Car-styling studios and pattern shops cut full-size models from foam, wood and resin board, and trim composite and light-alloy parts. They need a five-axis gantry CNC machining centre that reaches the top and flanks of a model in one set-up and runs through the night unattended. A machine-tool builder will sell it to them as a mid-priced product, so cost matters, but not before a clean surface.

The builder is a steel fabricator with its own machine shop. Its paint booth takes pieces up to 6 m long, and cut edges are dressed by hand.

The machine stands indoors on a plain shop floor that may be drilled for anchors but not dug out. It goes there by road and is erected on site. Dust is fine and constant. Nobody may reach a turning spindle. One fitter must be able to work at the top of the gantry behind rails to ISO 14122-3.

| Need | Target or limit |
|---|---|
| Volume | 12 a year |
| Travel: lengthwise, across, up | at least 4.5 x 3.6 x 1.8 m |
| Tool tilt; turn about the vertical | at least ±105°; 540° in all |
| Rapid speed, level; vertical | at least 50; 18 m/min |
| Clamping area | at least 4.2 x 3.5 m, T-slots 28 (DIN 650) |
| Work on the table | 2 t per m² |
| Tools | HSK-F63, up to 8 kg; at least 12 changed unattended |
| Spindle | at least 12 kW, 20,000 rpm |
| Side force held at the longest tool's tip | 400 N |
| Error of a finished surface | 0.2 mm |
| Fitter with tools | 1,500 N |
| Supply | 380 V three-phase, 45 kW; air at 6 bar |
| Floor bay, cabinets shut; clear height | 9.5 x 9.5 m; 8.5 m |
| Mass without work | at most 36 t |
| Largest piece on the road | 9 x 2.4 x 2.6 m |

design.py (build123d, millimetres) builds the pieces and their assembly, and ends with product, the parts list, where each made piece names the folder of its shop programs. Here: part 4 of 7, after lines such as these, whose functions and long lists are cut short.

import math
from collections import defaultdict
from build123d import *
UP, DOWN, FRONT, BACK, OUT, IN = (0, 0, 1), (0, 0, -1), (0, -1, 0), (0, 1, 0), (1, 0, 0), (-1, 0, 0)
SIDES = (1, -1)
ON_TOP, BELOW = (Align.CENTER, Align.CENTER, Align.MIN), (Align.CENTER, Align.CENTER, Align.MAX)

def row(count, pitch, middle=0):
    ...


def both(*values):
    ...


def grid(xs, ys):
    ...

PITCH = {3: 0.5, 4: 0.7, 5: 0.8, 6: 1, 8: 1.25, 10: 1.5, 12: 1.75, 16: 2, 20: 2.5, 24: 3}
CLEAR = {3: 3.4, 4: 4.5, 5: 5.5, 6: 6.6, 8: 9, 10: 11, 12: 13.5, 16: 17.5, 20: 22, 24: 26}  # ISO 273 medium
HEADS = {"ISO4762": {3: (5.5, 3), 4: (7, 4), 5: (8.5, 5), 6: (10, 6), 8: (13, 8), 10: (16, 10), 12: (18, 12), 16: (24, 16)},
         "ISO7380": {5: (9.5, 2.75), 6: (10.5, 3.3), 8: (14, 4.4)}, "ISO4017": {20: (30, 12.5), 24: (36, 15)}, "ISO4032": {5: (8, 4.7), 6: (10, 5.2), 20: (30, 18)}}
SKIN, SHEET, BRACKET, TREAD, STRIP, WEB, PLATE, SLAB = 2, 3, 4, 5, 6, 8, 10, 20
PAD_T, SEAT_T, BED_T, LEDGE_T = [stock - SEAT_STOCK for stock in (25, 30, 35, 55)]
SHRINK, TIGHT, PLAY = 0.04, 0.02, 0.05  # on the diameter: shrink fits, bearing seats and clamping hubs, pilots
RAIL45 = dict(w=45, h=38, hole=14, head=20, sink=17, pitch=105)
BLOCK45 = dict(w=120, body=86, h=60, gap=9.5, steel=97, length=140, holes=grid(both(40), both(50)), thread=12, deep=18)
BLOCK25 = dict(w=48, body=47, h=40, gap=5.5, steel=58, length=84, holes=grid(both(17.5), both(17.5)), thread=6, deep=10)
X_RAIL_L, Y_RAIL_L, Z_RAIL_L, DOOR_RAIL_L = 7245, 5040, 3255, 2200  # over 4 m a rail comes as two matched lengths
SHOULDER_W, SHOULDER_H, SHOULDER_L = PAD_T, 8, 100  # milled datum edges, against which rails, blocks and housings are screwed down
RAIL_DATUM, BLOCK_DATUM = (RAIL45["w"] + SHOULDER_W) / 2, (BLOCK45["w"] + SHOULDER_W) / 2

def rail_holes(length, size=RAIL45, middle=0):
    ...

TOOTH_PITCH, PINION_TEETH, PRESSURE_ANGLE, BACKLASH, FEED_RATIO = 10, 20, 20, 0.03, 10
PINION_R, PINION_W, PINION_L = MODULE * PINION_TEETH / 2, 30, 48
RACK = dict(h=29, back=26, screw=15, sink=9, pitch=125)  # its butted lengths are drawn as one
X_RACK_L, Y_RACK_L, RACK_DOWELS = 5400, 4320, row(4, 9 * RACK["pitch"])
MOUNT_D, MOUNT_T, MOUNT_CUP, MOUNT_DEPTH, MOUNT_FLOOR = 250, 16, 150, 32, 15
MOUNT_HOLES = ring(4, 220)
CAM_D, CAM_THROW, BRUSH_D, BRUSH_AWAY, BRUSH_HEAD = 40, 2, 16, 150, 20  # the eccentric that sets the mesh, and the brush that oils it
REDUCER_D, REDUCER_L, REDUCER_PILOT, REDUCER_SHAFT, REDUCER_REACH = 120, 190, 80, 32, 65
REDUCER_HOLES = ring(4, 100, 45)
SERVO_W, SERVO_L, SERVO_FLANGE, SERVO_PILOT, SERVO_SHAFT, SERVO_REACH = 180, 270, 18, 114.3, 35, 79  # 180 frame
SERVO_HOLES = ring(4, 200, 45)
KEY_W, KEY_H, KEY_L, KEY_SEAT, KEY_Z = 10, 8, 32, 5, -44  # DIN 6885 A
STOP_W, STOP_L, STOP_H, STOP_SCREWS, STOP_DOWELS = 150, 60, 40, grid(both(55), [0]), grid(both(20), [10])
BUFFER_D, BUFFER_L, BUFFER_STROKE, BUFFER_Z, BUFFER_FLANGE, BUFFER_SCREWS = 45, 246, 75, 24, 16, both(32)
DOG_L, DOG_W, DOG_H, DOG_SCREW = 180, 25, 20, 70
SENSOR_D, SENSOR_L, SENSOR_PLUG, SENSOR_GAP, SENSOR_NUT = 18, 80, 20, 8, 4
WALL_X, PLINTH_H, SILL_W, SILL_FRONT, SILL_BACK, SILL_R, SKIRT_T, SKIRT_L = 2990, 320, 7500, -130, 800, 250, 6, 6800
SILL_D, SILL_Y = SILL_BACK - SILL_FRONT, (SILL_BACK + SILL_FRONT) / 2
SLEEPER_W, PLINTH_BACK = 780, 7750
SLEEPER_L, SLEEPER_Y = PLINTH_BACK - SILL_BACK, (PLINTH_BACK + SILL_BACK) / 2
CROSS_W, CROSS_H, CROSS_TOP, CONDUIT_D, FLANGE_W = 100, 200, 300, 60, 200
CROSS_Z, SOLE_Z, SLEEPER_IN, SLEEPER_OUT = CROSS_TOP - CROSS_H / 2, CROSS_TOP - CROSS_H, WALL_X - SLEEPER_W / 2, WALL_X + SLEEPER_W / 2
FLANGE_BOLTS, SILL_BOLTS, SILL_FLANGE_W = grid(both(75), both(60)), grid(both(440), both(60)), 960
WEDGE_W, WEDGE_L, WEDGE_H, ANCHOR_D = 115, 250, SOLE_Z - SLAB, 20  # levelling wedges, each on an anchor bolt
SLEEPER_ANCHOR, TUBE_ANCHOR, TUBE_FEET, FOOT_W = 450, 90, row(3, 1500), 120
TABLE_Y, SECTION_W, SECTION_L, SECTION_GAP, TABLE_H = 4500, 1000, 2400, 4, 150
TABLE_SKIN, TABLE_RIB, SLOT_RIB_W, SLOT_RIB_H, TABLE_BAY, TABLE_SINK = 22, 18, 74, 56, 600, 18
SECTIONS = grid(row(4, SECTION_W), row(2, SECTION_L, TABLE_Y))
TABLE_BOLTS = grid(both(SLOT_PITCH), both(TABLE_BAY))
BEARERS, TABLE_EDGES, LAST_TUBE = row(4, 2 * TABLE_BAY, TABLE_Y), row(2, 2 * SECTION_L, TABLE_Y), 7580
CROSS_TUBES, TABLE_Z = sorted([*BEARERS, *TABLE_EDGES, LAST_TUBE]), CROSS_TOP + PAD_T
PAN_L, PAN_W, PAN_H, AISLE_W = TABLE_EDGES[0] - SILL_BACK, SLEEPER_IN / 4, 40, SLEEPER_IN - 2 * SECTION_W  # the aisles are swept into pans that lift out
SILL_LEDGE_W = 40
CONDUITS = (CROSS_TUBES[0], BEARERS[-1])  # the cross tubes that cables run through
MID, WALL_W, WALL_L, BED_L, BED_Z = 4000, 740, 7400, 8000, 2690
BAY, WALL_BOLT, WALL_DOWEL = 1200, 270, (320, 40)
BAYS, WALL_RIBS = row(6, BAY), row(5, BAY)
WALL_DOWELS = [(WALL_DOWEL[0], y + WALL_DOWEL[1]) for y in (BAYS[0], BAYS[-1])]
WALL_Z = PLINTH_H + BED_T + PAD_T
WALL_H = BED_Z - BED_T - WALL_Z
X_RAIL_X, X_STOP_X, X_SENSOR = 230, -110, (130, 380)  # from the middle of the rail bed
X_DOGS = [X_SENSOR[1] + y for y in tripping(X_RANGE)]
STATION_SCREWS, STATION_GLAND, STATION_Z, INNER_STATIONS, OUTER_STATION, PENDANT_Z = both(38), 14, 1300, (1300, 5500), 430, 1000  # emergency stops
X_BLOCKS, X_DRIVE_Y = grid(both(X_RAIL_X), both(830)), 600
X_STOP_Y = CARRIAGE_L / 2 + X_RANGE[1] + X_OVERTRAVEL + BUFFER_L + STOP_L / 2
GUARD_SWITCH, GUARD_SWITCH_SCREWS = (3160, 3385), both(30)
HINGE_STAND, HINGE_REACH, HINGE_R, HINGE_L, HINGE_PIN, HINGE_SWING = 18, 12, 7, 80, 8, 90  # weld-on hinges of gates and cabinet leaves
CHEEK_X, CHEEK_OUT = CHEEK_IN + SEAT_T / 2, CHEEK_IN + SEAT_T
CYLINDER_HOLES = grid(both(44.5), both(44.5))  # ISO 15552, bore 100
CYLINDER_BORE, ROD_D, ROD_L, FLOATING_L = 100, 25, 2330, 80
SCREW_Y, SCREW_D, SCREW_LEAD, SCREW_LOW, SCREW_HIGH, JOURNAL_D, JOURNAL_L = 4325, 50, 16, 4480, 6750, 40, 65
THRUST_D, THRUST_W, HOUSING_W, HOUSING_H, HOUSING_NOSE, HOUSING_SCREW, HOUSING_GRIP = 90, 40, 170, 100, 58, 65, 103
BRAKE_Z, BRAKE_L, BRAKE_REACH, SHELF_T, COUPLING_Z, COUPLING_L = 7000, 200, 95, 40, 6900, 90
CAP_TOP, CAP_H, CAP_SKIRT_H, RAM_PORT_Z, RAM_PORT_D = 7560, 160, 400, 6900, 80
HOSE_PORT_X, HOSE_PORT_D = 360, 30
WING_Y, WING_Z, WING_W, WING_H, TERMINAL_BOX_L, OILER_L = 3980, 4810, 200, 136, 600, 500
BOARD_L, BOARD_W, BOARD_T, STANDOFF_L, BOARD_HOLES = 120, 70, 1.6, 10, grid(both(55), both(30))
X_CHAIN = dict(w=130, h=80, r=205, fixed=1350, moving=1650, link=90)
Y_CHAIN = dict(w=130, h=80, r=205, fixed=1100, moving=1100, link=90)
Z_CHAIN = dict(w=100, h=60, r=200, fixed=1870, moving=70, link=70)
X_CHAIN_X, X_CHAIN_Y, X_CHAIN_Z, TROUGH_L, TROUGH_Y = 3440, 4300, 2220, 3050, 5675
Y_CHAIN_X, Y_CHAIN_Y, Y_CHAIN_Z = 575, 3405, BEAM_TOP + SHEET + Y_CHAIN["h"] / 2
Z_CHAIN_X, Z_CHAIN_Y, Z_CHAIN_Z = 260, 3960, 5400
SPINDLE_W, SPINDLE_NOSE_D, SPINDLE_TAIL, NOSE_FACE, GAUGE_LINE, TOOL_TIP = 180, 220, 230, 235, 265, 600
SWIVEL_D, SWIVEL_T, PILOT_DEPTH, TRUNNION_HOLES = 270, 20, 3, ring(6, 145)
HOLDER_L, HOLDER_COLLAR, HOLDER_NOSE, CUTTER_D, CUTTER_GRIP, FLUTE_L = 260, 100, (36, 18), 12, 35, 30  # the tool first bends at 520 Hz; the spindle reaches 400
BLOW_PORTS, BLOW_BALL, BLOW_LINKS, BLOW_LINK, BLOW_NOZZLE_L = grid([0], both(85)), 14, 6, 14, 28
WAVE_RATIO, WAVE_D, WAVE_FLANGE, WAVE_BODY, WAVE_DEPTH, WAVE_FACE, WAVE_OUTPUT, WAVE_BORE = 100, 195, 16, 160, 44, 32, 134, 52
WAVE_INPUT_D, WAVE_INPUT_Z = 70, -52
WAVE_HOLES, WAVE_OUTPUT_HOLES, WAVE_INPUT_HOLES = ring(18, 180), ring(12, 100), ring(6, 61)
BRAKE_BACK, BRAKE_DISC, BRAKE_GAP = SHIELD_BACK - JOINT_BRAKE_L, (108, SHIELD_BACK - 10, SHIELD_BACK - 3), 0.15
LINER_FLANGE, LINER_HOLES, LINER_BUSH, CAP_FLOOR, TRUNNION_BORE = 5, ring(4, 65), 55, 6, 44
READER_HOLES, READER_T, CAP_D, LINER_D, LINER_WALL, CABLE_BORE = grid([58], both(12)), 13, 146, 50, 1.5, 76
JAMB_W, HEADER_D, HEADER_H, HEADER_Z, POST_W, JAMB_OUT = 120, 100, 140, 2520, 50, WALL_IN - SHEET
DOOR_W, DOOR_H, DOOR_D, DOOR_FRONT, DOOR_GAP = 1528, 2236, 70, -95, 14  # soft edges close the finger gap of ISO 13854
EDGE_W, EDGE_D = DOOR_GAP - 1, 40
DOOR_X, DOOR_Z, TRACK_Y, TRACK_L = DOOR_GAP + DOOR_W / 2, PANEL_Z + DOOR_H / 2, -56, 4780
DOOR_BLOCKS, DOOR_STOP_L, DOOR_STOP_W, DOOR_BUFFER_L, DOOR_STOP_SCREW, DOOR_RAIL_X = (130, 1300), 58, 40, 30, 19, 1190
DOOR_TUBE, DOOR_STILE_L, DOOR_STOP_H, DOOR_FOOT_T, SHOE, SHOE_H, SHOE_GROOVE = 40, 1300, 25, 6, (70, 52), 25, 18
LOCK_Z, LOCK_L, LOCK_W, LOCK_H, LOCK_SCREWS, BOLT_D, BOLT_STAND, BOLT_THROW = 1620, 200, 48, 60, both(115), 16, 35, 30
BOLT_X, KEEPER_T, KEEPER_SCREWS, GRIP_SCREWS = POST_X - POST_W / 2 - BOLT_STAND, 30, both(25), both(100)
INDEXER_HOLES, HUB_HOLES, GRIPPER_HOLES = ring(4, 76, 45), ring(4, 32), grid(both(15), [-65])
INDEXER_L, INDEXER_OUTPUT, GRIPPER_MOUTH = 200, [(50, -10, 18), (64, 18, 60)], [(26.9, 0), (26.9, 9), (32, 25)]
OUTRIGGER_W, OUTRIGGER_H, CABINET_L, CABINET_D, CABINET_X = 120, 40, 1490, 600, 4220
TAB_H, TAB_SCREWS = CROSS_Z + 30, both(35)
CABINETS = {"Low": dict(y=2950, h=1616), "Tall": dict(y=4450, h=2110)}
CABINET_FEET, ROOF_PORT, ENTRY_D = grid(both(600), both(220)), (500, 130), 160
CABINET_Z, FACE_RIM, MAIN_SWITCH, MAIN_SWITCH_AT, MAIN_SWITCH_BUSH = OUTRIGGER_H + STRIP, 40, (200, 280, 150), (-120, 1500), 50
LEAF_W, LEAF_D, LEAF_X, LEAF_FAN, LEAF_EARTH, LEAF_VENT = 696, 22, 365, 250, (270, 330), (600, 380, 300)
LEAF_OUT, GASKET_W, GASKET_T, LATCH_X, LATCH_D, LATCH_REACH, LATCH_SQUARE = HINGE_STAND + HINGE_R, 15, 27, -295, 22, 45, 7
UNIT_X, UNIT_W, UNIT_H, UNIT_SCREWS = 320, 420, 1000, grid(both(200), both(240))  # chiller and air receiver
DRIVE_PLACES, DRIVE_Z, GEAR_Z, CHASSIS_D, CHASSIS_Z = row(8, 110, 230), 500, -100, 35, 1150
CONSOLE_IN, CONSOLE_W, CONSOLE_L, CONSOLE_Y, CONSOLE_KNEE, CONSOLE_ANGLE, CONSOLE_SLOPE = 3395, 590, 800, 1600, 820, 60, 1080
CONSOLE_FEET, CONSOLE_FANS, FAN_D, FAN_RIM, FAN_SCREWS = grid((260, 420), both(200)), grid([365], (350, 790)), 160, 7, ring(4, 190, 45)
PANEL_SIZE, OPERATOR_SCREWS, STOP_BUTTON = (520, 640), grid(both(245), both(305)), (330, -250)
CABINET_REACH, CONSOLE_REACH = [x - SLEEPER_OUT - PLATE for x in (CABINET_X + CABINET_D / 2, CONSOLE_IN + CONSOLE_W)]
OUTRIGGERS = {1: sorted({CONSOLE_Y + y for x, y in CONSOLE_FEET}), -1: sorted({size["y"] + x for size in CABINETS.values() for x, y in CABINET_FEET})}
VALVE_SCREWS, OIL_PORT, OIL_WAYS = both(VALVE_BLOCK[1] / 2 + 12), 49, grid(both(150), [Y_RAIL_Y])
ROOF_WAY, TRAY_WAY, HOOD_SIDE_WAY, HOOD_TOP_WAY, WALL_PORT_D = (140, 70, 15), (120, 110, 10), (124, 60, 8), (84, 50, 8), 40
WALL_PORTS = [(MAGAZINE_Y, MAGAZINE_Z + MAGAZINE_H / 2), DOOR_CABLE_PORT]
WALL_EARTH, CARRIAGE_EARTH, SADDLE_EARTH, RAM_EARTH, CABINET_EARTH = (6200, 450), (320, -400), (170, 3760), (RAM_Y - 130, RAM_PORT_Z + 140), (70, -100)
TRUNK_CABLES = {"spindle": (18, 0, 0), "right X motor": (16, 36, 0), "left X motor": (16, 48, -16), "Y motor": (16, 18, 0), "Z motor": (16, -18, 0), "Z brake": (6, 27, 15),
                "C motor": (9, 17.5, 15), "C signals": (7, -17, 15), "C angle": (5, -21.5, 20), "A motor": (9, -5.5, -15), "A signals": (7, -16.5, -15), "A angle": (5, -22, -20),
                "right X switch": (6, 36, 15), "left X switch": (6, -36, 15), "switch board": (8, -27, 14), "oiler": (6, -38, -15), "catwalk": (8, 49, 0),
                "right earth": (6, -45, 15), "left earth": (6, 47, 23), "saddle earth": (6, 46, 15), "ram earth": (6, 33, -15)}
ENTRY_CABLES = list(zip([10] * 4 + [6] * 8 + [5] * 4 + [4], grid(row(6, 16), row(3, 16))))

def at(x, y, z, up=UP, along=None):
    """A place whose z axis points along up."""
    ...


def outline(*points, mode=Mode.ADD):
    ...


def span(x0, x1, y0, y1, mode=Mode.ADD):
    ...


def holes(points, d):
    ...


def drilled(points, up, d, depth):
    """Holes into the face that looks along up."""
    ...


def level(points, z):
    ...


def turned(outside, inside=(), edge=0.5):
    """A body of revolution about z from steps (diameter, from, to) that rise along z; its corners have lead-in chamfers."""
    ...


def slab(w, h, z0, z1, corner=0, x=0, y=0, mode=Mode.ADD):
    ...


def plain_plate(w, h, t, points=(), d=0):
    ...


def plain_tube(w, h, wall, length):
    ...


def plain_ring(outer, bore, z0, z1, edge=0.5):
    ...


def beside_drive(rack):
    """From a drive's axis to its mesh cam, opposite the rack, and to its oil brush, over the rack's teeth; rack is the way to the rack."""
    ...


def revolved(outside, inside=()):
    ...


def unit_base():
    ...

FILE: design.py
def make_air_receiver():
    with BuildPart() as tank:
        Cylinder(UNIT_W / 2, UNIT_H, align=ON_TOP)
        fillet(tank.edges().sort_by(Axis.Z)[-1], 120)
        unit_base()
    return tank.part


def make_fan():
    with BuildPart() as fan:
        turned([(FAN_D - 4, -50, 0), (210, 0, FAN_RIM)])
        with BuildSketch(Plane.XY.offset(FAN_RIM)):
            with Locations(*grid([0], row(9, 16))):
                Rectangle(FAN_D, 9)
            Circle(FAN_D / 2 - 6, mode=Mode.INTERSECT)
        extrude(amount=-50 - FAN_RIM, mode=Mode.SUBTRACT)
        drilled(level(FAN_SCREWS, FAN_RIM), UP, CLEAR[5], FAN_RIM)
    return fan.part


def leaf_gasket(h):
    """At its free height."""
    inside = (2 * (LEAF_X - FACE_RIM) + 2, h - 2 * FACE_RIM + 2)
    with BuildPart() as gasket:
        slab(*[v + 2 * GASKET_W for v in inside], -GASKET_T, 0, corner=20 + GASKET_W)
        slab(*inside, -GASKET_T, 0, corner=20, mode=Mode.SUBTRACT)
    return gasket.part


def make_low_gasket():
    return leaf_gasket(CABINETS["Low"]["h"])


def make_tall_gasket():
    return leaf_gasket(CABINETS["Tall"]["h"])


def make_filter_mat():
    return plain_plate(*LEAF_VENT[:2], 12)


def make_latch_barrel():
    return revolved([(LATCH_D, -18, 0), (28, 0, 5)], [(10 + 2 * PLAY, -18, -8), (16 + 2 * PLAY, -8, 5)])


def make_latch_spindle():
    back = -LEAF_OUT - STRIP
    with BuildPart() as spindle:
        turned([(16, back, -18 - PLAY), (10, -18 - PLAY, PLAY - 8), (16, PLAY - 8, -3)])
        slab(LATCH_SQUARE, LATCH_SQUARE, back - BRACKET, 4)
        drilled([(0, 0, back - BRACKET)], DOWN, 5, 12)
    return spindle.part


def make_latch_cam():
    back = -LEAF_OUT - STRIP
    with BuildPart() as cam:
        slab(LATCH_REACH + 10, 18, back - BRACKET, back, corner=4, x=(10 - LATCH_REACH) / 2)
        slab(LATCH_SQUARE + PLAY, LATCH_SQUARE + PLAY, back - BRACKET, back, mode=Mode.SUBTRACT)
    return cam.part


def make_operator_panel():
    w, h = PANEL_SIZE
    with BuildPart() as panel:
        slab(w, h, 0, 5, corner=8)
        slab(w - 64, h - 64, -60, 0, corner=8)
        slab(400, 300, 4, 5, y=120, mode=Mode.SUBTRACT)
        with Locations(*level(grid(row(10, 40), row(4, 45, -170)), 5)):
            Box(30, 30, 3, align=ON_TOP)
        drilled(level(OPERATOR_SCREWS, 5), UP, CLEAR[5], 5)
    return panel.part


def make_stop_button():
    return revolved([(22, -45, 0), (30, 0, 18), (40, 18, 32)])


def make_button_nut():
    return plain_ring(30, 22, -8, 0)


def make_door_lock():
    with BuildPart() as lock:
        slab(LOCK_L + 60, LOCK_W, 0, STRIP, corner=5)
        slab(LOCK_L, LOCK_W, 0, LOCK_H, corner=5)
        drilled(level(grid(LOCK_SCREWS, [0]), STRIP), UP, CLEAR[6], STRIP)
        with Locations(facing(0, 0, BOLT_STAND)):
            Cylinder(BOLT_D / 2 + PLAY, LOCK_W, mode=Mode.SUBTRACT)
            Cylinder(BOLT_D / 2 + 3 + PLAY, BOLT_THROW + STRIP, mode=Mode.SUBTRACT)
    return lock.part


def make_lock_bolt():
    """From the middle of the lock, as shot; the knob on the cell's side is the escape release."""
    collar, knob = -(BOLT_THROW + STRIP) / 2, LOCK_W / 2 + 20
    return revolved([(BOLT_D, -POST_W / 2 - BOLT_THROW, collar), (BOLT_D + 6, collar, collar + STRIP), (BOLT_D, collar + STRIP, knob), (44, knob, knob + 14)])


def make_lock_keeper():
    with BuildPart() as keeper:
        slab(40, 76, 0, KEEPER_T, corner=5)
        with Locations((0, 0, KEEPER_T)):
            CounterSinkHole(BOLT_D / 2 + 1, BOLT_D / 2 + 4, counter_sink_angle=60)
        drilled(level(grid([0], KEEPER_SCREWS), KEEPER_T), UP, CLEAR[6], KEEPER_T)
    return keeper.part


def make_inside_grip():
    half = GRIP_SCREWS[0] - 25
    with BuildPart() as grip:
        with BuildLine():
            FilletPolyline((0, -half, 0), (0, -half, 50), (0, half, 50), (0, half, 0), radius=20)
        with BuildSketch():
            with Locations((0, -half)):
                Circle(10)
        sweep()
        for y in both(half + 10):
            slab(28, 54, 0, 7, corner=8, y=y)
        drilled(level(grid([0], GRIP_SCREWS), 7), UP, CLEAR[6], 7)
    return grip.part


def make_door_buffer():
    return plain_plate(DOOR_BUFFER_L, DOOR_STOP_W, DOOR_STOP_H)


def make_door_edge():
    return plain_tube(EDGE_W, EDGE_D, 1.5, DOOR_H - 16)


def make_guard_switch():
    with BuildPart() as switch:
        slab(60, 80, 0, STRIP, corner=5)
        slab(56, 42, 0, 120, corner=5)
        turned([(30, 100, 150), (44, 150, 170)])
        drilled([(0, y, STRIP) for y in GUARD_SWITCH_SCREWS], UP, CLEAR[6], STRIP)
    return switch.part


def make_stop_station():
    with BuildPart() as station:
        slab(40, 90, 0, STRIP, corner=6)
        slab(40, 60, 0, 32, corner=6)
        turned([(STATION_GLAND, -PLATE, 10)])
        drilled([(0, y, STRIP) for y in STATION_SCREWS], UP, CLEAR[5], STRIP)
    return station.part


def make_stop_mushroom():
    return revolved([(26, 32, 48), (40, 48, 62)])


def make_pendant():
    with BuildPart() as pendant:
        slab(80, 190, 0, 32, corner=14)
        with Locations((0, -45, 32)):
            Cylinder(30, 16, align=ON_TOP)  # handwheel
        with Locations(*level(grid(both(20), [10]), 32)):
            Cylinder(9, 12, align=ON_TOP)  # axis and step selectors
        slab(90, 50, 8, 24, corner=4)  # enabling switch
    return pendant.part


def make_hinge_base():
    with BuildPart() as base:
        with BuildSketch():
            Circle(HINGE_R)
            span(-HINGE_R, HINGE_R + 4, 0, HINGE_STAND)
            span(HINGE_R, HINGE_R + 4, 1 - HINGE_REACH, 0)
            span(0, HINGE_R, -HINGE_R, 0)
        extrude(amount=HINGE_L / 2, both=True)
        with BuildSketch():
            Circle(HINGE_R + 0.5)
            span(-HINGE_REACH, HINGE_R, -HINGE_REACH, HINGE_R + 1)
            Circle(HINGE_PIN / 2, mode=Mode.SUBTRACT)
        extrude(amount=HINGE_L / 4 + PLAY, both=True, mode=Mode.SUBTRACT)
    return base.part


def make_hinge_arm():
    with BuildPart() as arm:
        with BuildSketch():
            Circle(HINGE_R)
            span(-HINGE_REACH, 0, -HINGE_R, HINGE_R)
            holes([(0, 0)], HINGE_PIN + 2 * PLAY)
        extrude(amount=HINGE_L / 4, both=True)
    return arm.part


def grommet(hole, bore, t=SHEET):
    return revolved([(hole + 3, -t - 2, -t), (hole, -t, 0), (hole + 10, 0, 3)], [(bore, -t - 2, 3)])


def window_grommet(w, h, r, t=SHEET, lines=()):
    """An edge strip, or a seal with a hole for each of the lines."""
    with BuildPart() as edge:
        for lip, z0, z1 in ((1.5, -t - 2, -t), (0, -t, 0), (4, 0, 3)):
            slab(w + 2 * lip, h + 2 * lip, z0, z1, r + lip)
        for d, u, v in lines:
            drilled([(-u, -v, 3)], UP, d, t + 5)
        if not lines:
            slab(w - 4, h - 4, -t - 2, 3, r - 2, mode=Mode.SUBTRACT)
    return edge.part


def make_roof_grommet():
    return window_grommet(*ROOF_WAY, lines=TRUNK_CABLES.values())


def make_tray_grommet():
    return window_grommet(*TRAY_WAY, SHEET + PLATE)


def make_hood_side_grommet():
    return window_grommet(*HOOD_SIDE_WAY)


def make_hood_top_grommet():
    return window_grommet(*HOOD_TOP_WAY)


def make_ram_grommet():
    return grommet(RAM_PORT_D, RAM_PORT_D - 8, PLATE)


def make_wall_grommet():
    return grommet(WALL_PORT_D, WALL_PORT_D - 8, PLATE)


def make_conduit_grommet():
    return grommet(CONDUIT_D, CONDUIT_D - 8, PLATE)


def make_hose_grommet():
    return grommet(HOSE_PORT_D, 20)


def make_entry_grommet():
    return grommet(ENTRY_D, ENTRY_D - 20)


def make_entry_seal():
    with BuildPart() as seal:
        turned([(ENTRY_D + 3, -SHEET - 2, -SHEET), (ENTRY_D, -SHEET, 0), (ENTRY_D + 10, 0, 3)])
        for d, (x, z) in ENTRY_CABLES:
            drilled([(x, -z, 3)], UP, d, SHEET + 5)
    return seal.part


def make_standoff():
    with BuildPart() as standoff:
        with BuildSketch():
            RegularPolygon(2.75, 6, major_radius=False)
        extrude(amount=STANDOFF_L)
        Cylinder(1.5, 5, align=BELOW)
        drilled([(0, 0, STANDOFF_L)], UP, 3, 8)
    return standoff.part


def make_car_model():
    def hull(sections, corner):
        for y, w, z0, z1 in sections:
            with BuildSketch(Plane.XZ.offset(-y)) as shape:
                outline((-w / 2, z0), (w / 2, z0), (w / 2 - 0.2 * (z1 - z0), z1), (0.2 * (z1 - z0) - w / 2, z1))
                fillet(shape.vertices(), corner)
            yield shape.sketch

    body = list(hull([(-1950, 1250, 200, 480), (-1700, 1540, 140, 640), (-800, 1600, 130, 760), (900, 1600, 130, 800), (1750, 1540, 160, 780), (1950, 1350, 260, 700)], 90))
    cabin = list(hull([(-950, 1300, 560, 740), (-200, 1340, 560, 1090), (600, 1340, 560, 1110), (1550, 1200, 560, 790)], 70))
    with BuildPart() as car:
        loft(body)
        loft(cabin)
        with Locations(*[at(x, y, 280, OUT) for x, y in grid(both(690), both(1200))]):
            Cylinder(280, 220)
        with Locations(*[(x, -520, 800) for x in both(700)]):
            Box(220, 70, 90)
        slab(1000, 2600, 0, 200)
    return car.part


def make_fastener(standard, d, length):
    """Screws, nuts and dowels to their standards' sizes."""
    with BuildPart() as part:
        if standard == "ISO2338":
            turned([(d, 0, length)])
            return part.part
        across, high = HEADS[standard][d]
        with BuildSketch():
            Circle(across / 2) if standard in ("ISO4762", "ISO7380") else RegularPolygon(across / 2, 6, major_radius=False)
        extrude(amount=high)
        if standard == "ISO7380":
            fillet(part.edges().sort_by(Axis.Z)[-1], 0.75 * high)
        if standard in ("ISO4762", "ISO7380"):
            with BuildSketch(Plane.XY.offset(high)):
                RegularPolygon(round(d * (0.8 if standard == "ISO4762" else 0.65)) / 2, 6, major_radius=False)
            extrude(amount=-0.55 * high, mode=Mode.SUBTRACT)
        Hole(d / 2) if standard == "ISO4032" else Cylinder(d / 2, length, align=BELOW)
    return part.part


# ---------------------------------------------------------------- parts list

PIECES = {}
STEEL, ALUMINIUM = "mild steel S235", "aluminium 6061-T6"
WHITE, RED, DARK_RED, YELLOW, GREY, DARK = "#eeeeee paint", "#e8140f paint", "#8c1a1a paint", "#f2e31c paint", "#c4c6c8 paint", "#3a3b3d paint"
BRIGHT, BLACK = "steel", "black paint"


def snake(name):
    return name.lower().replace(" ", "_")


def made(names, finish, material=STEEL):
    for name in names.split(", "):
        PIECES[name] = {"folder": snake(name), "material": material, "finish": finish}


def bought(name, what, material, finish, grams, *threads, **more):
    PIECES[name] = {"bought": what, "material": material, "finish": finish, "grams": grams, **more}
    if threads:
        PIECES[name]["threads"] = [one for group in threads for one in group]


def threads(points, up, d, depth, male=False, pitch=None):
    """Threads that run from a face that looks along up."""
    return [{"male": male, "d": d, "pitch": pitch or PITCH[d], "from": list(p), "to": [a - depth * b for a, b in zip(p, up)]} for p in points]


made("Sill top, Sill skirt, Sill end, Sill rib, Sleeper, Sleeper rib, Wall pad, Cross tube, Table bearer, Chip floor, Front chip floor, Cabinet outrigger, "
     "Sill ledge, Sill flange, Sleeper flange, Sleeper foot, Tube flange, Tube foot, Outrigger tab, "
     "Console outrigger, Carousel disc, Door handle, Stop block, Door stop, Brake shelf, Bearing cap, Nut plate", DARK)
made("Wall inner plate, Wall outer plate, Wall foot, Wall rib, Wall end, Rail bed, Chain trough, Right wall front, Left wall front, "
     "Wall front lid, Hatch, Jamb, Rear panel, Magazine flange, End box roof, End box face, End box back, End box floor", WHITE)
made("Carriage base, Carriage side, Carriage end, Carriage web, Carriage seat, Carriage knee, Carriage front lid, Carriage rear lid, "
     "X chain hanger, Beam rear web, Beam front web, Beam apron, Beam ledge, Beam divider, Tray gusset, Beam top, Beam soffit, "
     "Beam diaphragm, Beam foot, Beam end, Upper rail pad, Lower rail pad, Beam end cover, End cover lid, Catwalk arm", WHITE)
made("Low cabinet, Tall cabinet, Cabinet floor, Low roof, Tall roof, Low face frame, Tall face frame, Low leaf, Tall leaf, Chassis, Console shell, Console side, Console strip", WHITE)
made("Saddle back, Saddle arm, Saddle cheek, Saddle tie, Saddle end, Cylinder shelf, Cylinder steady, Nut ledge, Terminal box, "
     "Terminal box root, Terminal box end, Terminal box lid, Ram tube, Ram rib, Ram foot, Ram rail pad, Upper screw pad, Lower screw pad, Plug hatch, Coupler hatch", GREY)
made("High tray, Low tray, Hood floor, Hood, Hood right side, Hood left side, Y chain socket, Socket gusset, Z chain socket, Ram cap, Cap skirt, "
     "Z chain hanger, Fixed panel, Right door, Left door, Door rib, Door stile, Handle strip, Hood lid, "
     "Door foot, Keeper plate, Window frame, Shoe bracket, Right magazine arm, Left magazine arm", RED)
made("Right deck, Left deck, Guardrail foot, Guardrail post, Guardrail bar, Gate post", YELLOW)

made("Gate stile, Gate bar, Gate toe board, Gate stop, Rear rail, Striker, X shoulder, Y shoulder, Z shoulder, Block shoulder", WHITE)
made("Header, Header splice, Door post, Post foot, Guide fin, Door track, Screw housing, Hatch strip", WHITE)
made("Switch dog, Drive mount, Mesh cam, Fitting pad, Rotor shaft, Trunnion, Swivel plate, Carousel hub", "blackened steel")
made("Table section", "cast iron", "cast iron")
made("Fork bridge, Fork arm, Fork lid", DARK_RED, ALUMINIUM)
made("Head plate", DARK, ALUMINIUM)
made("Hub cap", "#6e6266 paint")
made("Arm cover", DARK_RED, "aluminium A356")
made("Joint housing, End shield, Joint cap, Support housing, Cable liner, Liner flange", "aluminium", ALUMINIUM)
made("Window pane", "clear #e0b020", "PC")
made("Guide shoe", "black plastic", "acetal (POM)")
made("Switch board", "green plastic", "FR4")

for axis, length in (("X", X_RAIL_L), ("Y", Y_RAIL_L), ("Z", Z_RAIL_L)):
    bought(f"{axis} rail", f"profile guide rail HGR45, {length} long", "steel", BRIGHT, round(10.4 * length))
bought("Door rail", f"profile guide rail HGR25, {DOOR_RAIL_L} long", "steel", BRIGHT, round(3.2 * DOOR_RAIL_L))
for name, what, size, grams in (("Guide block", "HGW45CC", BLOCK45, 2800), ("Door block", "HGH25CA", BLOCK25, 510)):
    bought(name, f"linear guide ball carriage {what}", "steel", BRIGHT, grams, threads(level(size["holes"], size["h"]), UP, size["thread"], size["deep"]))
RACK_SET = "rack and pinion set CP10, 20 teeth, hardened and ground"
bought("X rack", RACK_SET, "steel", BRIGHT, 31400)
bought("Y rack", RACK_SET, "steel", BRIGHT, 25100)
bought("Pinion", RACK_SET, "steel", BRIGHT, 690)
bought("Key", "parallel key DIN 6885 A 10 x 8 x 32", "steel", BRIGHT, 19)
MOTOR_SEAT, REDUCER = [threads(level(SERVO_HOLES, z), UP, 12, 26) for z in (REDUCER_L, BRAKE_L)], "planetary reducer, size 120, 10:1, 290 Nm, 3 arcmin"
bought("Reducer case", REDUCER, "steel", GREY, 12500, threads(level(REDUCER_HOLES, 0), DOWN, 8, 18), MOTOR_SEAT[0])
bought("Reducer output", REDUCER, "steel", BRIGHT, 2100)
bought("Reducer input", REDUCER, "steel", BRIGHT, 1200)
SERVO = "AC servo motor, 180 frame, 400 V 4.4 kW, 28 Nm at 1500 rpm, 3000 rpm at most, with multi-turn absolute encoder and 24 V holding brake"
bought("Servo stator", SERVO, "steel", "#26272a paint", 21000)
bought("Servo rotor", SERVO, "steel", BRIGHT, 7500)
Z_SERVO = "AC servo motor, 180 frame, 400 V 5 kW 16 A, 48 Nm at 1000 rpm, 2000 rpm at most, with multi-turn absolute encoder and 24 V holding brake"
bought("Z servo stator", Z_SERVO, "steel", "#26272a paint", 25500)
bought("Z servo rotor", Z_SERVO, "steel", BRIGHT, 9500)
SAFETY_BRAKE = "spring-applied safety brake module for vertical axes, 24 V 60 W, 120 Nm"
bought("Safety brake case", SAFETY_BRAKE, "steel", WHITE, 19000, threads(level(REDUCER_HOLES, 0), DOWN, 8, 18), MOTOR_SEAT[1])
bought("Safety brake shaft", SAFETY_BRAKE, "steel", BRIGHT, 2600)
bought("Coupling", "backlash-free jaw coupling with shrink hubs, 95 x 90, bores 32", "aluminium", "aluminium", 1500)
BALL_SCREW, SCREW_L = f"ball screw {SCREW_D} x {SCREW_LEAD}, C5, with flanged nut DIN 69051 and machined ends", SCREW_HIGH - SCREW_LOW
bought("Ball screw", BALL_SCREW, "steel", BRIGHT, 34000, *[threads([(0, 0, z)], up, JOURNAL_D, JOURNAL_L - THRUST_W + 3, True, 1.5) for z, up in ((-JOURNAL_L, DOWN), (SCREW_L + JOURNAL_L, UP))])
bought("Ball nut", BALL_SCREW, "steel", BRIGHT, 2700)
bought("Thrust bearing", "ball screw support bearing pair 40 x 90 x 40, 60 degrees, sealed", "steel", BRIGHT, 1400)
bought("Lock nut", "precision lock nut M40 x 1.5", "steel", "blackened steel", 230, threads([(0, 0, 22)], UP, JOURNAL_D, 22, pitch=1.5))
bought("Upper screw buffer", "polyurethane end buffer 85 x 82, 90 Shore A", "polyurethane", "#8a5a3c plastic", 300)
bought("Lower screw buffer", "polyurethane end buffer 72 x 26, 90 Shore A", "polyurethane", "#8a5a3c plastic", 55)
bought("Buffer", f"hydraulic safety buffer {BUFFER_D}, stroke {BUFFER_STROKE}, 2500 J, with rear flange", "steel", "blackened steel", 2100)
bought("Levelling wedge", f"levelling wedge {WEDGE_W} x {WEDGE_L}, 100 kN, 10 mm of adjustment, with through anchor bolt M20", "cast iron", DARK, 14500,
       threads([(0, 0, SOLE_Z + 30)], UP, ANCHOR_D, 45, True))
bought("Oil brush", "lubricating brush M16 x 1.5 with check valve", "brass", "brass", 70, threads([(0, 0, 0)], UP, BRUSH_D, SEAT_T, True, 1.5))
bought("Gate switch", "fail-safe inductive switch M18 x 1, 24 V, two safe outputs", "brass", "chrome", 90, threads([(0, 0, SENSOR_L)], UP, SENSOR_D, SENSOR_L, True, 1))
for kind, what in (("Gate", "self-closing weld-on spring hinge 80 with 90 degree stop"), ("Leaf", "weld-on hinge 80 with 90 degree stop")):
    bought(f"{kind} hinge base", what, "steel", WHITE, 200)
    bought(f"{kind} hinge arm", what, "steel", WHITE, 60)
bought("Limit switch", "inductive proximity switch M18 x 1, 24 V PNP normally closed, 12 mm range", "brass", "chrome", 90, threads([(0, 0, SENSOR_L)], UP, SENSOR_D, SENSOR_L, True, 1))
bought("Switch nut", "lock nut M18 x 1", "brass", "chrome", 8, threads([(0, 0, 0)], DOWN, SENSOR_D, SENSOR_NUT, pitch=1))
CYLINDER = "pneumatic balance cylinder ISO 15552, bore 100, stroke 2080, low friction"
bought("Cylinder barrel", CYLINDER, "aluminium", "aluminium", 19000, threads(level(CYLINDER_HOLES, 0), DOWN, 10, 18))
bought("Cylinder rod", CYLINDER, "steel", "chrome", 9800, threads([(0, 0, 0)], UP, 20, 30, True, 1.5))
bought("Floating joint", "floating rod coupling M20 x 1.5", "steel", "zinc steel", 900, threads([(0, 0, 0)], UP, 20, 28, True, 1.5), threads([(0, 0, FLOATING_L)], UP, 20, 34, pitch=1.5))
bought("Oiler", "central lubrication pump 24 V 40 W with 4 l tank, level switch and fourteen metered outlets", "aluminium", WHITE, 6500)
bought("Oil distributor", "metering oil distributor, five outlets and a through port", "aluminium", "aluminium", 450)
bought("Air manifold", "air manifold block G3/4 to two G1/2", "aluminium", "aluminium", 400)
bought("X bellows", "roof-shaped way bellows with end frames, 240 to 5650 long", "fabric", "black fabric", 14000)
bought("Y bellows", "angled way bellows with end frames, 240 to 5000 long", "fabric", "black fabric", 16000)
for axis, size, grams in (("X", X_CHAIN, 9500), ("Y", Y_CHAIN, 7400), ("Z", Z_CHAIN, 4600)):
    bought(f"{axis} chain", f"cable chain {size['w']} x {size['h']}, radius {size['r']}, {axis} axis length, with end brackets, dividers and strain relief combs", "nylon", "black plastic", grams)
WAVE = "hollow-shaft strain wave reducer, size 45, 100:1, 353 Nm, with crossed roller bearing and seals"
bought("Wave case", WAVE, "steel", BRIGHT, 6800)
bought("Wave output", WAVE, "steel", BRIGHT, 2000, threads(level(WAVE_OUTPUT_HOLES, WAVE_FACE), UP, 8, 13), threads(level(LINER_HOLES, WAVE_FACE), UP, 3, 9))
bought("Wave generator", WAVE, "steel", BRIGHT, 1200, threads(level(WAVE_INPUT_HOLES, WAVE_INPUT_Z), DOWN, 4, 12))
FRAMELESS, JOINT_BRAKE = "frameless servo motor 130 x 20, 400 V 1.5 kW, 4.8 Nm", "hollow-shaft spring-applied brake 24 V 18 W, 8 Nm"
bought("Joint stator", FRAMELESS, "steel", "copper", 1100)
bought("Joint rotor", FRAMELESS, "steel", BRIGHT, 260)
bought("Joint brake", JOINT_BRAKE, "steel", "blackened steel", 1150, threads(level(READER_HOLES, BRAKE_BACK), DOWN, 3, 9))
bought("Brake disc", JOINT_BRAKE, "steel", BRIGHT, 180)
bought("Brake hub", JOINT_BRAKE, "steel", BRIGHT, 145)
ANGLE_ENCODER = "multi-turn absolute angle encoder, hollow shaft 50, 10 arc seconds, 5 V BiSS-C, with its own bearings, stator coupling and plug"
bought("Angle encoder", ANGLE_ENCODER, "aluminium", "aluminium", 650)
bought("Angle encoder hub", ANGLE_ENCODER, "steel", BRIGHT, 340)
bought("Liner bush", "dry plain bearing 50 x 55 x 6", "bronze", "bronze", 20)
bought("Liner mouth", "rounded end bush for 50 mm conduit", "nylon", "black plastic", 9)
bought("Encoder ring", "absolute magnetic encoder ring 96 x 76", "steel", BRIGHT, 140)
bought("Encoder head", "absolute magnetic encoder read head, 5 V BiSS-C", "aluminium", BLACK, 15)
bought("Tail bearing", "deep groove ball bearing 61816-2RS, 80 x 100 x 10", "steel", BRIGHT, 150)
bought("Support bearing", "deep groove ball bearing 61820-2RS, 100 x 125 x 13", "steel", BRIGHT, 310)
bought("Shaft seal", "radial shaft seal DIN 3760 A 110 x 130 x 12 NBR", "rubber", "black rubber", 70)
bought("Socket", "M12 panel connector with plug, S-coded, 4 pins, 630 V 12 A, IP67", "brass", "chrome", 25, threads([(0, 0, 0)], UP, 12, 7, True, 1))
bought("Signal socket", "M12 panel connector with plug, A-coded, 12 pins, screened, 30 V 1.5 A, IP67", "brass", "chrome", 25, threads([(0, 0, 0)], UP, 12, 7, True, 1))
bought("Multi coupler", "keyed hybrid multi-coupler, 630 V 40 A, with signal pins, five self-sealing couplings, a gland at each end and a foot", "aluminium", "aluminium", 950)
BLOW_HOSE = "jointed blow hose 1/4 inch with round nozzle and M10 x 1 stud"
bought("Blow hose", BLOW_HOSE, "acetal", "#1f5fc4 plastic", 18, threads([(0, 0, 0)], UP, 10, 8, True, 1))
bought("Blow nozzle", BLOW_HOSE, "acetal", "#f07818 plastic", 3)
SPINDLE = "spindle motor 380 V 15 kW, 24000 rpm, HSK-F63 drawbar, water-cooled, with air-sealed nose, two blast air ports and moulded-in tails 1.2 m long"
bought("Spindle case", SPINDLE, "aluminium", "#4a4a4e paint", 31000, threads([(x, SPINDLE_W / 2, z) for x, z in TRUNNION_HOLES], BACK, 8, 18),
       threads(level(BLOW_PORTS, -NOSE_FACE), DOWN, 10, 12, pitch=1))
bought("Spindle shaft", SPINDLE, "steel", BRIGHT, 8500)
bought("Tool holder", f"slim shrink-fit tool holder HSK-F63, {HOLDER_L} long, bore {CUTTER_D}, balanced for 25000 rpm", "steel", BRIGHT, 2600)
bought("Cutter", f"solid carbide bull-nose end mill, diameter {CUTTER_D}, two flutes", "tungsten carbide", BRIGHT, 160)
bought("Tool gripper", "tool clip for HSK-F63", "acetal", "white plastic", 65)
INDEXER = "servo rotary actuator 90, 400 V 200 W, 50:1, 25 Nm, with multi-turn encoder, brake and keyed hybrid socket"
bought("Indexer case", INDEXER, "aluminium", GREY, 3300, threads(level(INDEXER_HOLES, 0), DOWN, 6, 14))
bought("Indexer output", INDEXER, "steel", BRIGHT, 900, threads(level(HUB_HOLES, INDEXER_OUTPUT[0][1]), DOWN, 6, 13))
for name, what, grams in (("Servo drive", "servo drive 400 V, 17 A, 42 A peak, with safe torque off", 5600), ("Spindle inverter", "spindle inverter 400 V 18.5 kW with brake chopper, safe torque off, heat sink and fan", 14000),
                          ("Contactor", "contactor 400 V 95 A, coil 24 V", 1700), ("Main breaker", "main circuit breaker 400 V 100 A", 2200),
                          ("Line filter", "three-phase line filter 400 V 100 A", 4500), ("Safety relay", "modular safety relay 24 V, two channels, with instant and delayed outputs and manual reset", 700),
                          ("Power supply", "power supply 24 V 30 A, short-circuit proof", 1700), ("Controller", "five-axis CNC controller 24 V with I/O", 4200),
                          ("Branch breakers", "two three-pole circuit breakers 400 V 50 A", 900), ("Service breakers", "two three-pole circuit breakers 400 V 6 A", 750),
                          ("Drive breakers", "row of three-pole circuit breakers 400 V on a busbar: four of 20 A, four of 6 A", 3200),
                          ("Fuse module", "electronic fuse module 24 V, six channels of 2 to 10 A", 250), ("Standstill monitor", "sensorless safe standstill monitor 690 V, 24 V supply", 350),
                          ("Main switch", "enclosed load-break switch 400 V 100 A with lockable handle, cable gland and rear bush", 2100)):
    bought(name, what, "ABS", "dark grey plastic", grams)
bought("Braking resistor", "caged braking resistor 12 ohm with thermal cut-out", "aluminium", "aluminium", 3200)
bought("Spindle resistor", "caged braking resistor 25 ohm, 20 kW for 5 s, with thermal cut-out", "aluminium", "aluminium", 3200)
bought("Earth bar", "earth terminal bar, 12 ways", "brass", "brass", 900)
bought("Drawbar valve", "3/2 solenoid valve G1/4, 24 V 5 W, normally closed", "aluminium", "aluminium", 350)
bought("Blast valve", "2/2 solenoid valve G1/4, 24 V 5 W, normally closed", "aluminium", "aluminium", 350)
bought("Chiller", "spindle water chiller 400 V, 3 kW of cooling, with pump for 6 l/min at 4 bar, ducted fan and flow switch", "steel", GREY, 80000)
bought("Air receiver", "air receiver 120 l, 11 bar, with filter, check valve, precision regulator, sealing air regulator, pressure switch and safety valve", "steel", "blue paint", 52000)
bought("Fan", "filter fan 24 V 12 W with grille", "ABS", "#e4e4e4 plastic", 600)
bought("Filter mat", "filter mat G4, 600 x 380, in a self-adhesive slide-in frame", "felt", "white fabric", 350)
for kind, grams in (("Low", 700), ("Tall", 850)):
    bought(f"{kind} gasket", f"hollow EPDM door gasket {GASKET_W} x {GASKET_T}, joined to a frame for the {kind.lower()} cabinet", "rubber", "black rubber", grams)
LATCH = "quarter-turn cabinet latch M22 with square key, seal and detent"
bought("Latch barrel", LATCH, "zinc", "chrome", 45, threads([(0, 0, 0)], UP, LATCH_D, 18, True, 1))
bought("Latch spindle", LATCH, "zinc", "chrome", 30, threads([(0, 0, -LEAF_OUT - STRIP - BRACKET)], DOWN, 5, 12))
bought("Latch cam", LATCH, "steel", "zinc steel", 28)
bought("Operator panel", "CNC operator panel 24 V with screen and keys", "aluminium", DARK, 9000)
bought("Stop button", "emergency stop button 22 mm, two break contacts", "ABS", "red plastic", 60, threads([(0, 0, 0)], UP, 22, 45, True, 1))
bought("Button nut", "ring nut M22 x 1", "ABS", "black plastic", 3, threads([(0, 0, 0)], UP, 22, 8, pitch=1))
STATION, PENDANT = "slim emergency stop station 24 V, two break contacts, rear gland", "handwheel pendant 24 V with emergency stop, enabling switch, magnet and 6 m coiled cord"
bought("Stop station", STATION, "ABS", "yellow plastic", 70)
bought("Stop mushroom", STATION, "ABS", "red plastic", 20)
bought("Pendant", PENDANT, "ABS", "dark grey plastic", 550)
bought("Pendant mushroom", PENDANT, "ABS", "red plastic", 20)
DOOR_LOCK = "bolt guard lock with coded safety switch, locked by its spring and released by a 24 V 8 W solenoid, holds 3000 N, with escape release"
bought("Door lock", DOOR_LOCK, "aluminium", YELLOW, 1300)
bought("Lock bolt", DOOR_LOCK, "steel", RED, 220)
bought("Inside grip", "bow handle 200 with screw-on feet", "nylon", "black plastic", 100)
bought("Lock keeper", "coded keeper for a bolt guard lock", "steel", "zinc steel", 600)
bought("Door buffer", f"rubber buffer block {DOOR_STOP_W} x {DOOR_STOP_H} x {DOOR_BUFFER_L}, NBR, 70 Shore A", "rubber", "black rubber", 38)
bought("Door edge", "hollow EPDM finger guard profile 13 x 40", "rubber", "red rubber", 380)
bought("Guard switch", "catwalk isolating switch 24 V with beacon", "ABS", "light grey plastic", 450)
for name, hole, grams in (("Hose", HOSE_PORT_D, 6), ("Wall", WALL_PORT_D, 10), ("Conduit", CONDUIT_D, 16), ("Ram", RAM_PORT_D, 22), ("Entry", ENTRY_D, 55)):
    bought(f"{name} grommet", f"rubber grommet for a {hole} mm hole", "rubber", "black rubber", grams)
bought("Roof grommet", "split cable entry seal 140 x 70, IP54, pierced to suit", "rubber", "black rubber", 80)
bought("Entry seal", f"split cable entry seal for a {ENTRY_D} mm hole, IP54, pierced to suit", "rubber", "black rubber", 190)
for name, (w, h, r), grams in (("Tray", TRAY_WAY, 28), ("Hood side", HOOD_SIDE_WAY, 13), ("Hood top", HOOD_TOP_WAY, 10)):
    bought(f"{name} grommet", f"rubber grommet strip, cut for a {w} x {h} window", "rubber", "black rubber", grams)
bought("Standoff", "hexagon standoff M3 x 10, male and female", "brass", "brass", 2, threads([(0, 0, 0)], UP, 3, 5, True), threads([(0, 0, STANDOFF_L)], UP, 3, 8))
bought("Car model", "full-size car styling model in tooling board", "polyurethane", "#b9b4a8 paint", 450000, prop=True)


# ---------------------------------------------------------------- putting it together; screws and nuts are set with medium threadlocker

PLACES, BODIES = defaultdict(list), defaultdict(list)
JOINS, JOINTS, STOPS, COUPLES, SLINGS, DRIVES = [], [], [], [], [], []
# On the left side a piece is turned over about the axis along which it is symmetric: z for plates and sections, x for the rest.
TURNED_ABOUT_X = set("Stop block, Drive mount, Hatch, Fixed panel, Rear panel, Door handle, Guide shoe, Right wall front, Left wall front, "
                     "Right door, Left door, Right deck, Left deck, Z chain socket, Sleeper, Cabinet outrigger, Jamb, Left magazine arm, Gate post".split(", "))
HAND = {1: "Right", -1: "Left"}
ENDS = {"rear": Rot(0, 0, 0), "front": Rot(0, 0, 180)}
CRANE = 9000  # a move that ends outside the machine


class Stage:
    """A run of assembly steps. Places are those of the right side; side -1 mirrors them."""

    def __init__(self, body, origin=Location(), side=1, steps=None):
        self.body, self.origin, self.side, self.steps = body, origin, side, [] if steps is None else steps

    def within(self, place=Location(), side=None, body=None):
        return Stage(body or self.body, self.origin * place, side or self.side, self.steps)

    def aside(self, place=Location(), side=None, body=None):
        return Stage(body or self.body, self.origin * place, side or self.side)

    def point(self, *p):
        x, y, z = (self.origin * Pos(*p)).position
        return [round(v, 6) for v in (self.side * x, y, z)]

    def way(self, d):
        return [round(a - b, 6) for a, b in zip(self.point(*d), self.point(0, 0, 0))]

    def add(self, name, place=Location(), body=None):
        place = self.origin * place
        if self.side < 0:
            plane = Plane(place)
            origin, x, z = [Vector(-v.X, v.Y, v.Z) for v in (plane.origin, plane.x_dir, plane.z_dir)]
            about_x = name in TURNED_ABOUT_X or "bought" in PIECES[name] and not {"bellows", "chain", "hinge"} & set(name.split())
            place = Location(Plane(origin, -x, z) if about_x else Plane(origin, x, -z))
        PLACES[name].append(place)
        copy = f"{name}-{len(PLACES[name])}"
        BODIES[body or self.body].append(copy)
        return copy

    def step(self, copies, way, travel=CRANE):
        move = {"path": [self.way(leg) for leg in way]} if isinstance(way, list) else {"from": self.way(way), "travel": travel}
        self.steps.append({"put": copies, **(move if self.steps else {})})
        return copies

    def put(self, name, places=Location(), way=UP, travel=CRANE, body=None, **joins):
        several = isinstance(places, list)
        copies = self.step([self.add(name, place, body) for place in (places if several else [places])], way, travel)
        for kind, others in joins.items():
            JOINS.extend([copy, other, kind] for copy in copies for other in (others if isinstance(others, list) else [others]))
        return copies if several else copies[0]

    def screws(self, d, length, points, way=UP, standard="ISO4762", body=None, out=()):
        size = {"ISO4032": f"M{d}", "ISO2338": f"{d}x{length}"}.get(standard, f"M{d}x{length}")
        name = {"ISO4762": "Cap screw", "ISO7380": "Button screw", "ISO4017": "Bolt", "ISO4032": "Nut", "ISO2338": "Dowel"}[standard] + " " + size
        PIECES[name], clear = {"bought": f"{standard} {size}"}, length + 2 * d
        return self.put(name, [at(*p, way) for p in points], [tuple(clear * v for v in way), *out] if out else way, clear, body)

    def buttons(self, d, length, points, way=UP, out=()):
        return self.screws(d, length, points, way, "ISO7380", out=out)

    def nuts(self, d, points, way, out=()):
        return self.screws(d, d, points, way, "ISO4032", out=out)

    def dowels(self, d, length, points, way, tight_in):
        JOINS.extend([pin, tight_in, "press"] for pin in self.screws(d, length, points, way, "ISO2338"))  # m6 in H7, driven in with retaining compound

    def take(self, title, group, way=UP, travel=CRANE):
        self.steps.append({"group": title, "steps": group.steps})
        self.step(["@" + title], way, travel)


def flat(x, y, z):
    """A plate that lies level with its length along y."""
    return at(x, y, z, UP, BACK)


def facing(x, y, z):
    """An upright plate across the machine: its x is the machine's, its y is up."""
    return at(x, y, z, FRONT)


def sideways(x, y, z):
    """An upright plate along the machine: its x runs to the back, its y is up."""
    return at(x, y, z, OUT)


def cabinet_at(kind):
    return at(-CABINET_X, CABINETS[kind]["y"], CABINET_Z, UP, FRONT)


X_CHAIN_AT, Y_CHAIN_AT = sideways(-X_CHAIN_X, X_CHAIN_Y, X_CHAIN_Z), facing(Y_CHAIN_X, Y_CHAIN_Y, Y_CHAIN_Z)
Z_CHAIN_AT = at(Z_CHAIN_X, Z_CHAIN_Y, Z_CHAIN_Z, IN, UP)
BOX_FLOOR = Pos(CHEEK_OUT + TERMINAL_BOX_L / 2, WING_Y, WING_Z - WING_H / 2)
CHASSIS_AT, CONSOLE_AT = facing(0, CABINET_D / 2 - SHEET - CHASSIS_D, CHASSIS_Z), Pos(CONSOLE_IN, CONSOLE_Y, OUTRIGGER_H)


def guideway(stage, name, length, blocks, body, screw, rail=RAIL45):
    """A rail along the stage's x, screwed down, with its blocks slid on from one end."""
    stage.put(name)
    stage.screws(*screw, [(x, 0, rail["h"] - rail["sink"]) for x in rail_holes(length, rail)])
    start = length / 2 + BLOCK45["length"]
    return [stage.put("Guide block" if rail is RAIL45 else "Door block", Pos(x, 0), [(start - x, 0, 0), (0, 0, CRANE)], body=body) for x in sorted(blocks)]


def fit_rack(stage, name, length, bed):
    bar = stage.put(name)
    stage.screws(8, 35, [(x, RACK["screw"], RACK["h"] - RACK["sink"]) for x in rail_holes(length, RACK)])
    stage.dowels(10, 40, [(x, RACK["screw"], -20) for x in RACK_DOWELS], UP, bed)
    return bar


def fit_stop(stage, bed):
    stage.put("Stop block")
    stage.screws(20, 60, level(STOP_SCREWS, STOP_H), standard="ISO4017")
    stage.dowels(16, 45, level(STOP_DOWELS, -22), UP, bed)
    stage.put("Buffer", facing(0, -STOP_L / 2, BUFFER_Z))
    stage.screws(8, 30, [(x, -STOP_L / 2 - BUFFER_FLANGE, BUFFER_Z) for x in BUFFER_SCREWS], FRONT)


def fit_dog(stage):
    stage.put("Switch dog", Pos(0, 0, DOG_H / 2))
    stage.screws(6, 30, level(grid(both(DOG_SCREW), [0]), DOG_H))


def fit_switch(stage, nut, way=UP):
    """The stage lies under the dogs; the switch is screwed in to its gap and locked."""
    stage.put("Limit switch", Pos(0, 0, DOG_H + SENSOR_GAP))
    stage.put("Switch nut", Pos(0, 0, nut), way)


def fit_device(stage, name, way=UP):
    stage.put(name, way=way)
    stage.buttons(5, 10, [(0, y, SHEET) for y in VALVE_SCREWS])


def fit_station(stage):
    stage.step([stage.add("Stop station"), stage.add("Stop mushroom")], UP, 200)
    stage.buttons(5, 12, [(0, y, STRIP) for y in STATION_SCREWS])


def fit_servo(stage, body, hub, name="Servo"):
    stator, rotor = stage.step([stage.add(f"{name} stator"), stage.add(f"{name} rotor", body=body)], UP)
    JOINS.append([rotor, hub, "press"])  # the hub is slit and clamped by a screw of its own
    stage.screws(12, 40, level(SERVO_HOLES, SERVO_FLANGE))
    return [stator, rotor]


def hinge(name, stage, moves=None, **more):
    JOINTS.append({"name": name, "type": "hinge", "on": stage.body, "moves": moves or name, "at": stage.point(0, 0, 0), "axis": stage.way(UP), **more})


def slide(name, on, moves, point, axis, stroke, **more):
    JOINTS.append({"name": name, "type": "slide", "on": on, "moves": moves, "at": list(point), "axis": list(axis), "range": list(stroke), **more})


def couple(follows, drive, ratio, *between):
    COUPLES.append({"follows": follows, "drive": drive, "ratio": ratio, "between": list(between), "unit": True})


def feed_drive(stage, title, axis, bar, sense, rack):
    """Servo motor, planetary reducer and pinion, hung into a plate and pushed into mesh."""
    shaft, rotor, seat = title + " pinion", title + " rotor", MOUNT_FLOOR - MOUNT_DEPTH
    unit = stage.aside(Pos(0, 0, seat))
    unit.put("Drive mount", Pos(0, 0, -seat))
    case, output, hub = unit.step([unit.add("Reducer case"), unit.add("Reducer output", body=shaft), unit.add("Reducer input", body=rotor)], UP)
    unit.screws(8, 30, level(REDUCER_HOLES, -MOUNT_FLOOR), DOWN)
    unit.put("Key", Pos(0, REDUCER_SHAFT / 2 - KEY_SEAT, KEY_Z), BACK, body=shaft)
    pinion = unit.put("Pinion", Pos(0, 0, -REDUCER_REACH - 1), DOWN, body=shaft, press=output)
    stage.take(title + " drive", unit)
    cam, brush = beside_drive(rack)
    setter = stage.within(at(*cam, 0, UP, rack))
    setter.put("Mesh cam", Pos(0, 0, PLATE / 2))
    setter.screws(12, 30, [(0, CAM_THROW, PLATE)])
    stage.screws(12, 35, level(MOUNT_HOLES, MOUNT_T))
    stage.put("Oil brush", Pos(*brush))
    hinge(shaft, stage)
    hinge(rotor, stage)
    couple(shaft, axis, sense * 360 / (PINION_TEETH * TOOTH_PITCH), pinion, bar)
    couple(rotor, shaft, FEED_RATIO, hub, output)
    return fit_servo(stage.within(Pos(0, 0, seat + REDUCER_L)), rotor, hub)


def fit_wedges(stage, places):
    """The anchor bolts hang from the feet and are grouted into the foundation; the wedges are set to level, and the nuts drawn down."""
    stage.put("Levelling wedge", places, DOWN)
    stage.nuts(ANCHOR_D, [(place.position.X, place.position.Y, SOLE_Z) for place in places], UP)


def build_sleeper(site, side):
    half = site.within(side=side)
    beam = half.aside(Pos(WALL_X, 0))
    sleeper = beam.put("Sleeper", facing(0, SLEEPER_Y + SLAB, PLINTH_H))
    beam.put("Sleeper rib", [facing(0, MID + y, SOLE_Z) for y in BAYS], DOWN, weld=sleeper)
    beam.put("Sleeper foot", [Pos(0, MID + y, SOLE_Z - SLAB / 2) for y in BAYS], DOWN, weld=sleeper)
    beam.put("Sleeper flange", facing(0, SILL_BACK + 1.5 * SLAB, CROSS_Z), FRONT, weld=sleeper)
    pads = beam.put("Wall pad", [Pos(0, MID + y, PLINTH_H + BED_T / 2) for y in BAYS], weld=sleeper)
    for (x, y), pad in zip(WALL_DOWELS, (pads[0], pads[-1])):
        beam.dowels(16, 45, [(x, MID + y, PLINTH_H + 2)], UP, pad)
    beam.put("Conduit grommet", [sideways(SLEEPER_W / 2, y, CROSS_Z) for y in (CONSOLE_Y if side > 0 else CONDUITS[0], CONDUITS[1])], OUT)
    fit_wedges(beam, [Pos(s * SLEEPER_ANCHOR, MID + y) * Rot(0, 0, -90 * s) for y in BAYS for s in SIDES])
    half.take(f"{HAND[side]} sleeper", beam)
    half.screws(12, 35, [(WALL_X + x, SILL_BACK + 2 * SLAB, CROSS_Z + z) for x, z in SILL_BOLTS], BACK)
    name, reach = ("Console outrigger", CONSOLE_REACH) if side > 0 else ("Cabinet outrigger", CABINET_REACH)
    for k, y in enumerate(OUTRIGGERS[side], 1):
        leg = half.aside(Pos(SLEEPER_OUT, y))
        leg.put("Outrigger tab", sideways(PLATE / 2, 0, TAB_H / 2), IN, weld=leg.put(name, sideways(PLATE + reach / 2, 0, OUTRIGGER_H / 2)))
        half.take(f"{name} {k}", leg, OUT)
    half.screws(10, 20, [(SLEEPER_OUT + PLATE, y + u, CROSS_Z) for y in OUTRIGGERS[side] for u in TAB_SCREWS], OUT)


def build_plinth(site):
    under = (PLINTH_H - PLATE) / 2
    top = site.put("Sill top", Pos(0, SILL_Y, PLINTH_H - PLATE / 2))
    skirts = site.put("Sill skirt", [facing(0, y, under) for y in row(2, SILL_D - SKIRT_T, SILL_Y)], DOWN, weld=top)
    site.put("Sill rib", [sideways(x, SILL_Y, under) for x in row(7, 1100)], DOWN, weld=[top, *skirts])
    for side in SIDES:
        site.within(side=side).put("Sill end", at(SILL_W / 2, SILL_Y, under, UP, FRONT), OUT, weld=top)
    site.put("Sill flange", [facing(x, SILL_BACK + SLAB / 2, CROSS_Z) for x in both(WALL_X)], BACK, weld=skirts[1])
    ledge = site.put("Sill ledge", Pos(0, SILL_BACK + SILL_LEDGE_W / 2, CROSS_TOP - PLATE / 2), BACK, weld=skirts[1])
    site.put("Door track", Pos(0, TRACK_Y, PLINTH_H + SLAB / 2), weld=top)
    for side in SIDES:
        build_sleeper(site, side)
    tubes = []
    for y in CROSS_TUBES:
        beam = site.aside(Pos(0, y))
        tubes.append(beam.put("Cross tube", sideways(0, 0, CROSS_Z)))
        for face in (OUT, IN):
            beam.put("Tube flange", sideways(face[0] * (SLEEPER_IN - SLAB / 2), 0, CROSS_Z), face, weld=tubes[-1])
        beam.put("Tube foot", [Pos(x, 0, SOLE_Z - SLAB / 2) for x in TUBE_FEET], DOWN, weld=tubes[-1])
        if y in BEARERS:
            beam.put("Table bearer", Pos(0, 0, CROSS_TOP + PAD_T / 2), weld=tubes[-1])
        fit_wedges(beam, [Pos(x, TUBE_ANCHOR) for x in TUBE_FEET])
        site.take(f"Cross beam {len(tubes)}", beam)
    for side in SIDES:
        half = site.within(side=side)
        half.screws(12, 35, [(SLEEPER_IN - SLAB, y + u, CROSS_Z + v) for y in CROSS_TUBES for u, v in FLANGE_BOLTS], IN)
        half.put("Conduit grommet", [sideways(SLEEPER_IN + PLATE, y, CROSS_Z) for y in CONDUITS], [(20, 0, 0), (0, 0, -CRANE)])
    table = site.put("Table section", [Pos(x, y, TABLE_Z) for x, y in SECTIONS])
    site.screws(16, 150, [(x + u, y + v, TABLE_Z + TABLE_H - TABLE_SINK) for x, y in SECTIONS for u, v in TABLE_BOLTS])
    site.put("Chip floor", [facing(x, TABLE_Y, CROSS_TOP) for x in both(SLEEPER_IN - AISLE_W / 2)], rests=tubes[:-1])
    site.put("Front chip floor", [facing(x, SILL_BACK + PAN_L / 2, CROSS_TOP) for x in row(8, PAN_W)], rests=[ledge, tubes[0]])
    site.put("Front chip floor", [sideways(x, (TABLE_EDGES[1] + LAST_TUBE) / 2, CROSS_TOP) for x in row(4, PAN_L)], rests=tubes[-2:])
    return table

def build_wall(site, side):
    here = site.within(Pos(WALL_X, MID), side)
    wall, middle = here.aside(), WALL_Z + WALL_H / 2
    foot = wall.put("Wall foot", Pos(0, 0, WALL_Z - PAD_T / 2))
    inner = wall.put("Wall inner plate", sideways((PLATE - WALL_W) / 2, 0, WALL_Z), weld=foot)
    ribs = wall.put("Wall rib", [facing(0, y, middle) for y in WALL_RIBS], weld=[foot, inner])
    ends = wall.put("Wall end", [facing(0, y, middle) for y in both((WALL_L - PLATE) / 2)], weld=[foot, inner])
    outer = wall.put("Wall outer plate", sideways((WALL_W - PLATE) / 2, 0, WALL_Z), OUT, weld=[foot, *ribs, *ends])
    top = wall.put("Rail bed", Pos(0, 0, BED_Z - BED_T / 2), weld=[inner, outer, *ribs, *ends])
    wall.put("X shoulder", [facing(X_RAIL_X - RAIL_DATUM, y, BED_Z + SHOULDER_H / 2) for y in row(3, X_RAIL_L / 3 + SECTION_GAP)], weld=top)
    here.take(f"{HAND[side]} wall", wall)
    here.screws(24, 45, level(grid(both(WALL_BOLT), BAYS), WALL_Z), standard="ISO4017", out=[(0, 0, 400), (CRANE, 0, 0)])
    here.buttons(8, 12, [(WALL_W / 2, WALL_EARTH[0] - MID, WALL_EARTH[1])], OUT)
    here.put("Wall grommet", [at(-WALL_W / 2, y - MID, z, IN) for y, z in WALL_PORTS], IN, 100)
    for face, y in [(OUT, OUTER_STATION), *grid([IN], INNER_STATIONS)]:
        fit_station(here.within(at(face[0] * WALL_W / 2, y - MID, STATION_Z, face)))
    if side > 0:
        park = here.within(sideways(WALL_W / 2, OUTER_STATION - MID, PENDANT_Z))
        JOINS.append([park.step([park.add("Pendant"), park.add("Pendant mushroom", Pos(0, 60))], UP)[0], outer, "magnet"])
    bed = here.within(Pos(0, 0, BED_Z))
    for x in both(X_RAIL_X):
        guideway(bed.within(flat(x, 0, 0)), "X rail", X_RAIL_L, [v for u, v in X_BLOCKS if u == x], "bridge", (12, 40))
    bar = fit_rack(bed.within(at(PINION_R, X_DRIVE_Y, 0, UP, FRONT)), "X rack", X_RACK_L, top)
    for y in X_DOGS:
        fit_dog(bed.within(flat(X_SENSOR[0], y, 0)))
    for turn in ENDS.values():
        fit_stop(bed.within(Pos(X_STOP_X, 0) * turn * Pos(0, X_STOP_Y)), top)
    return bar
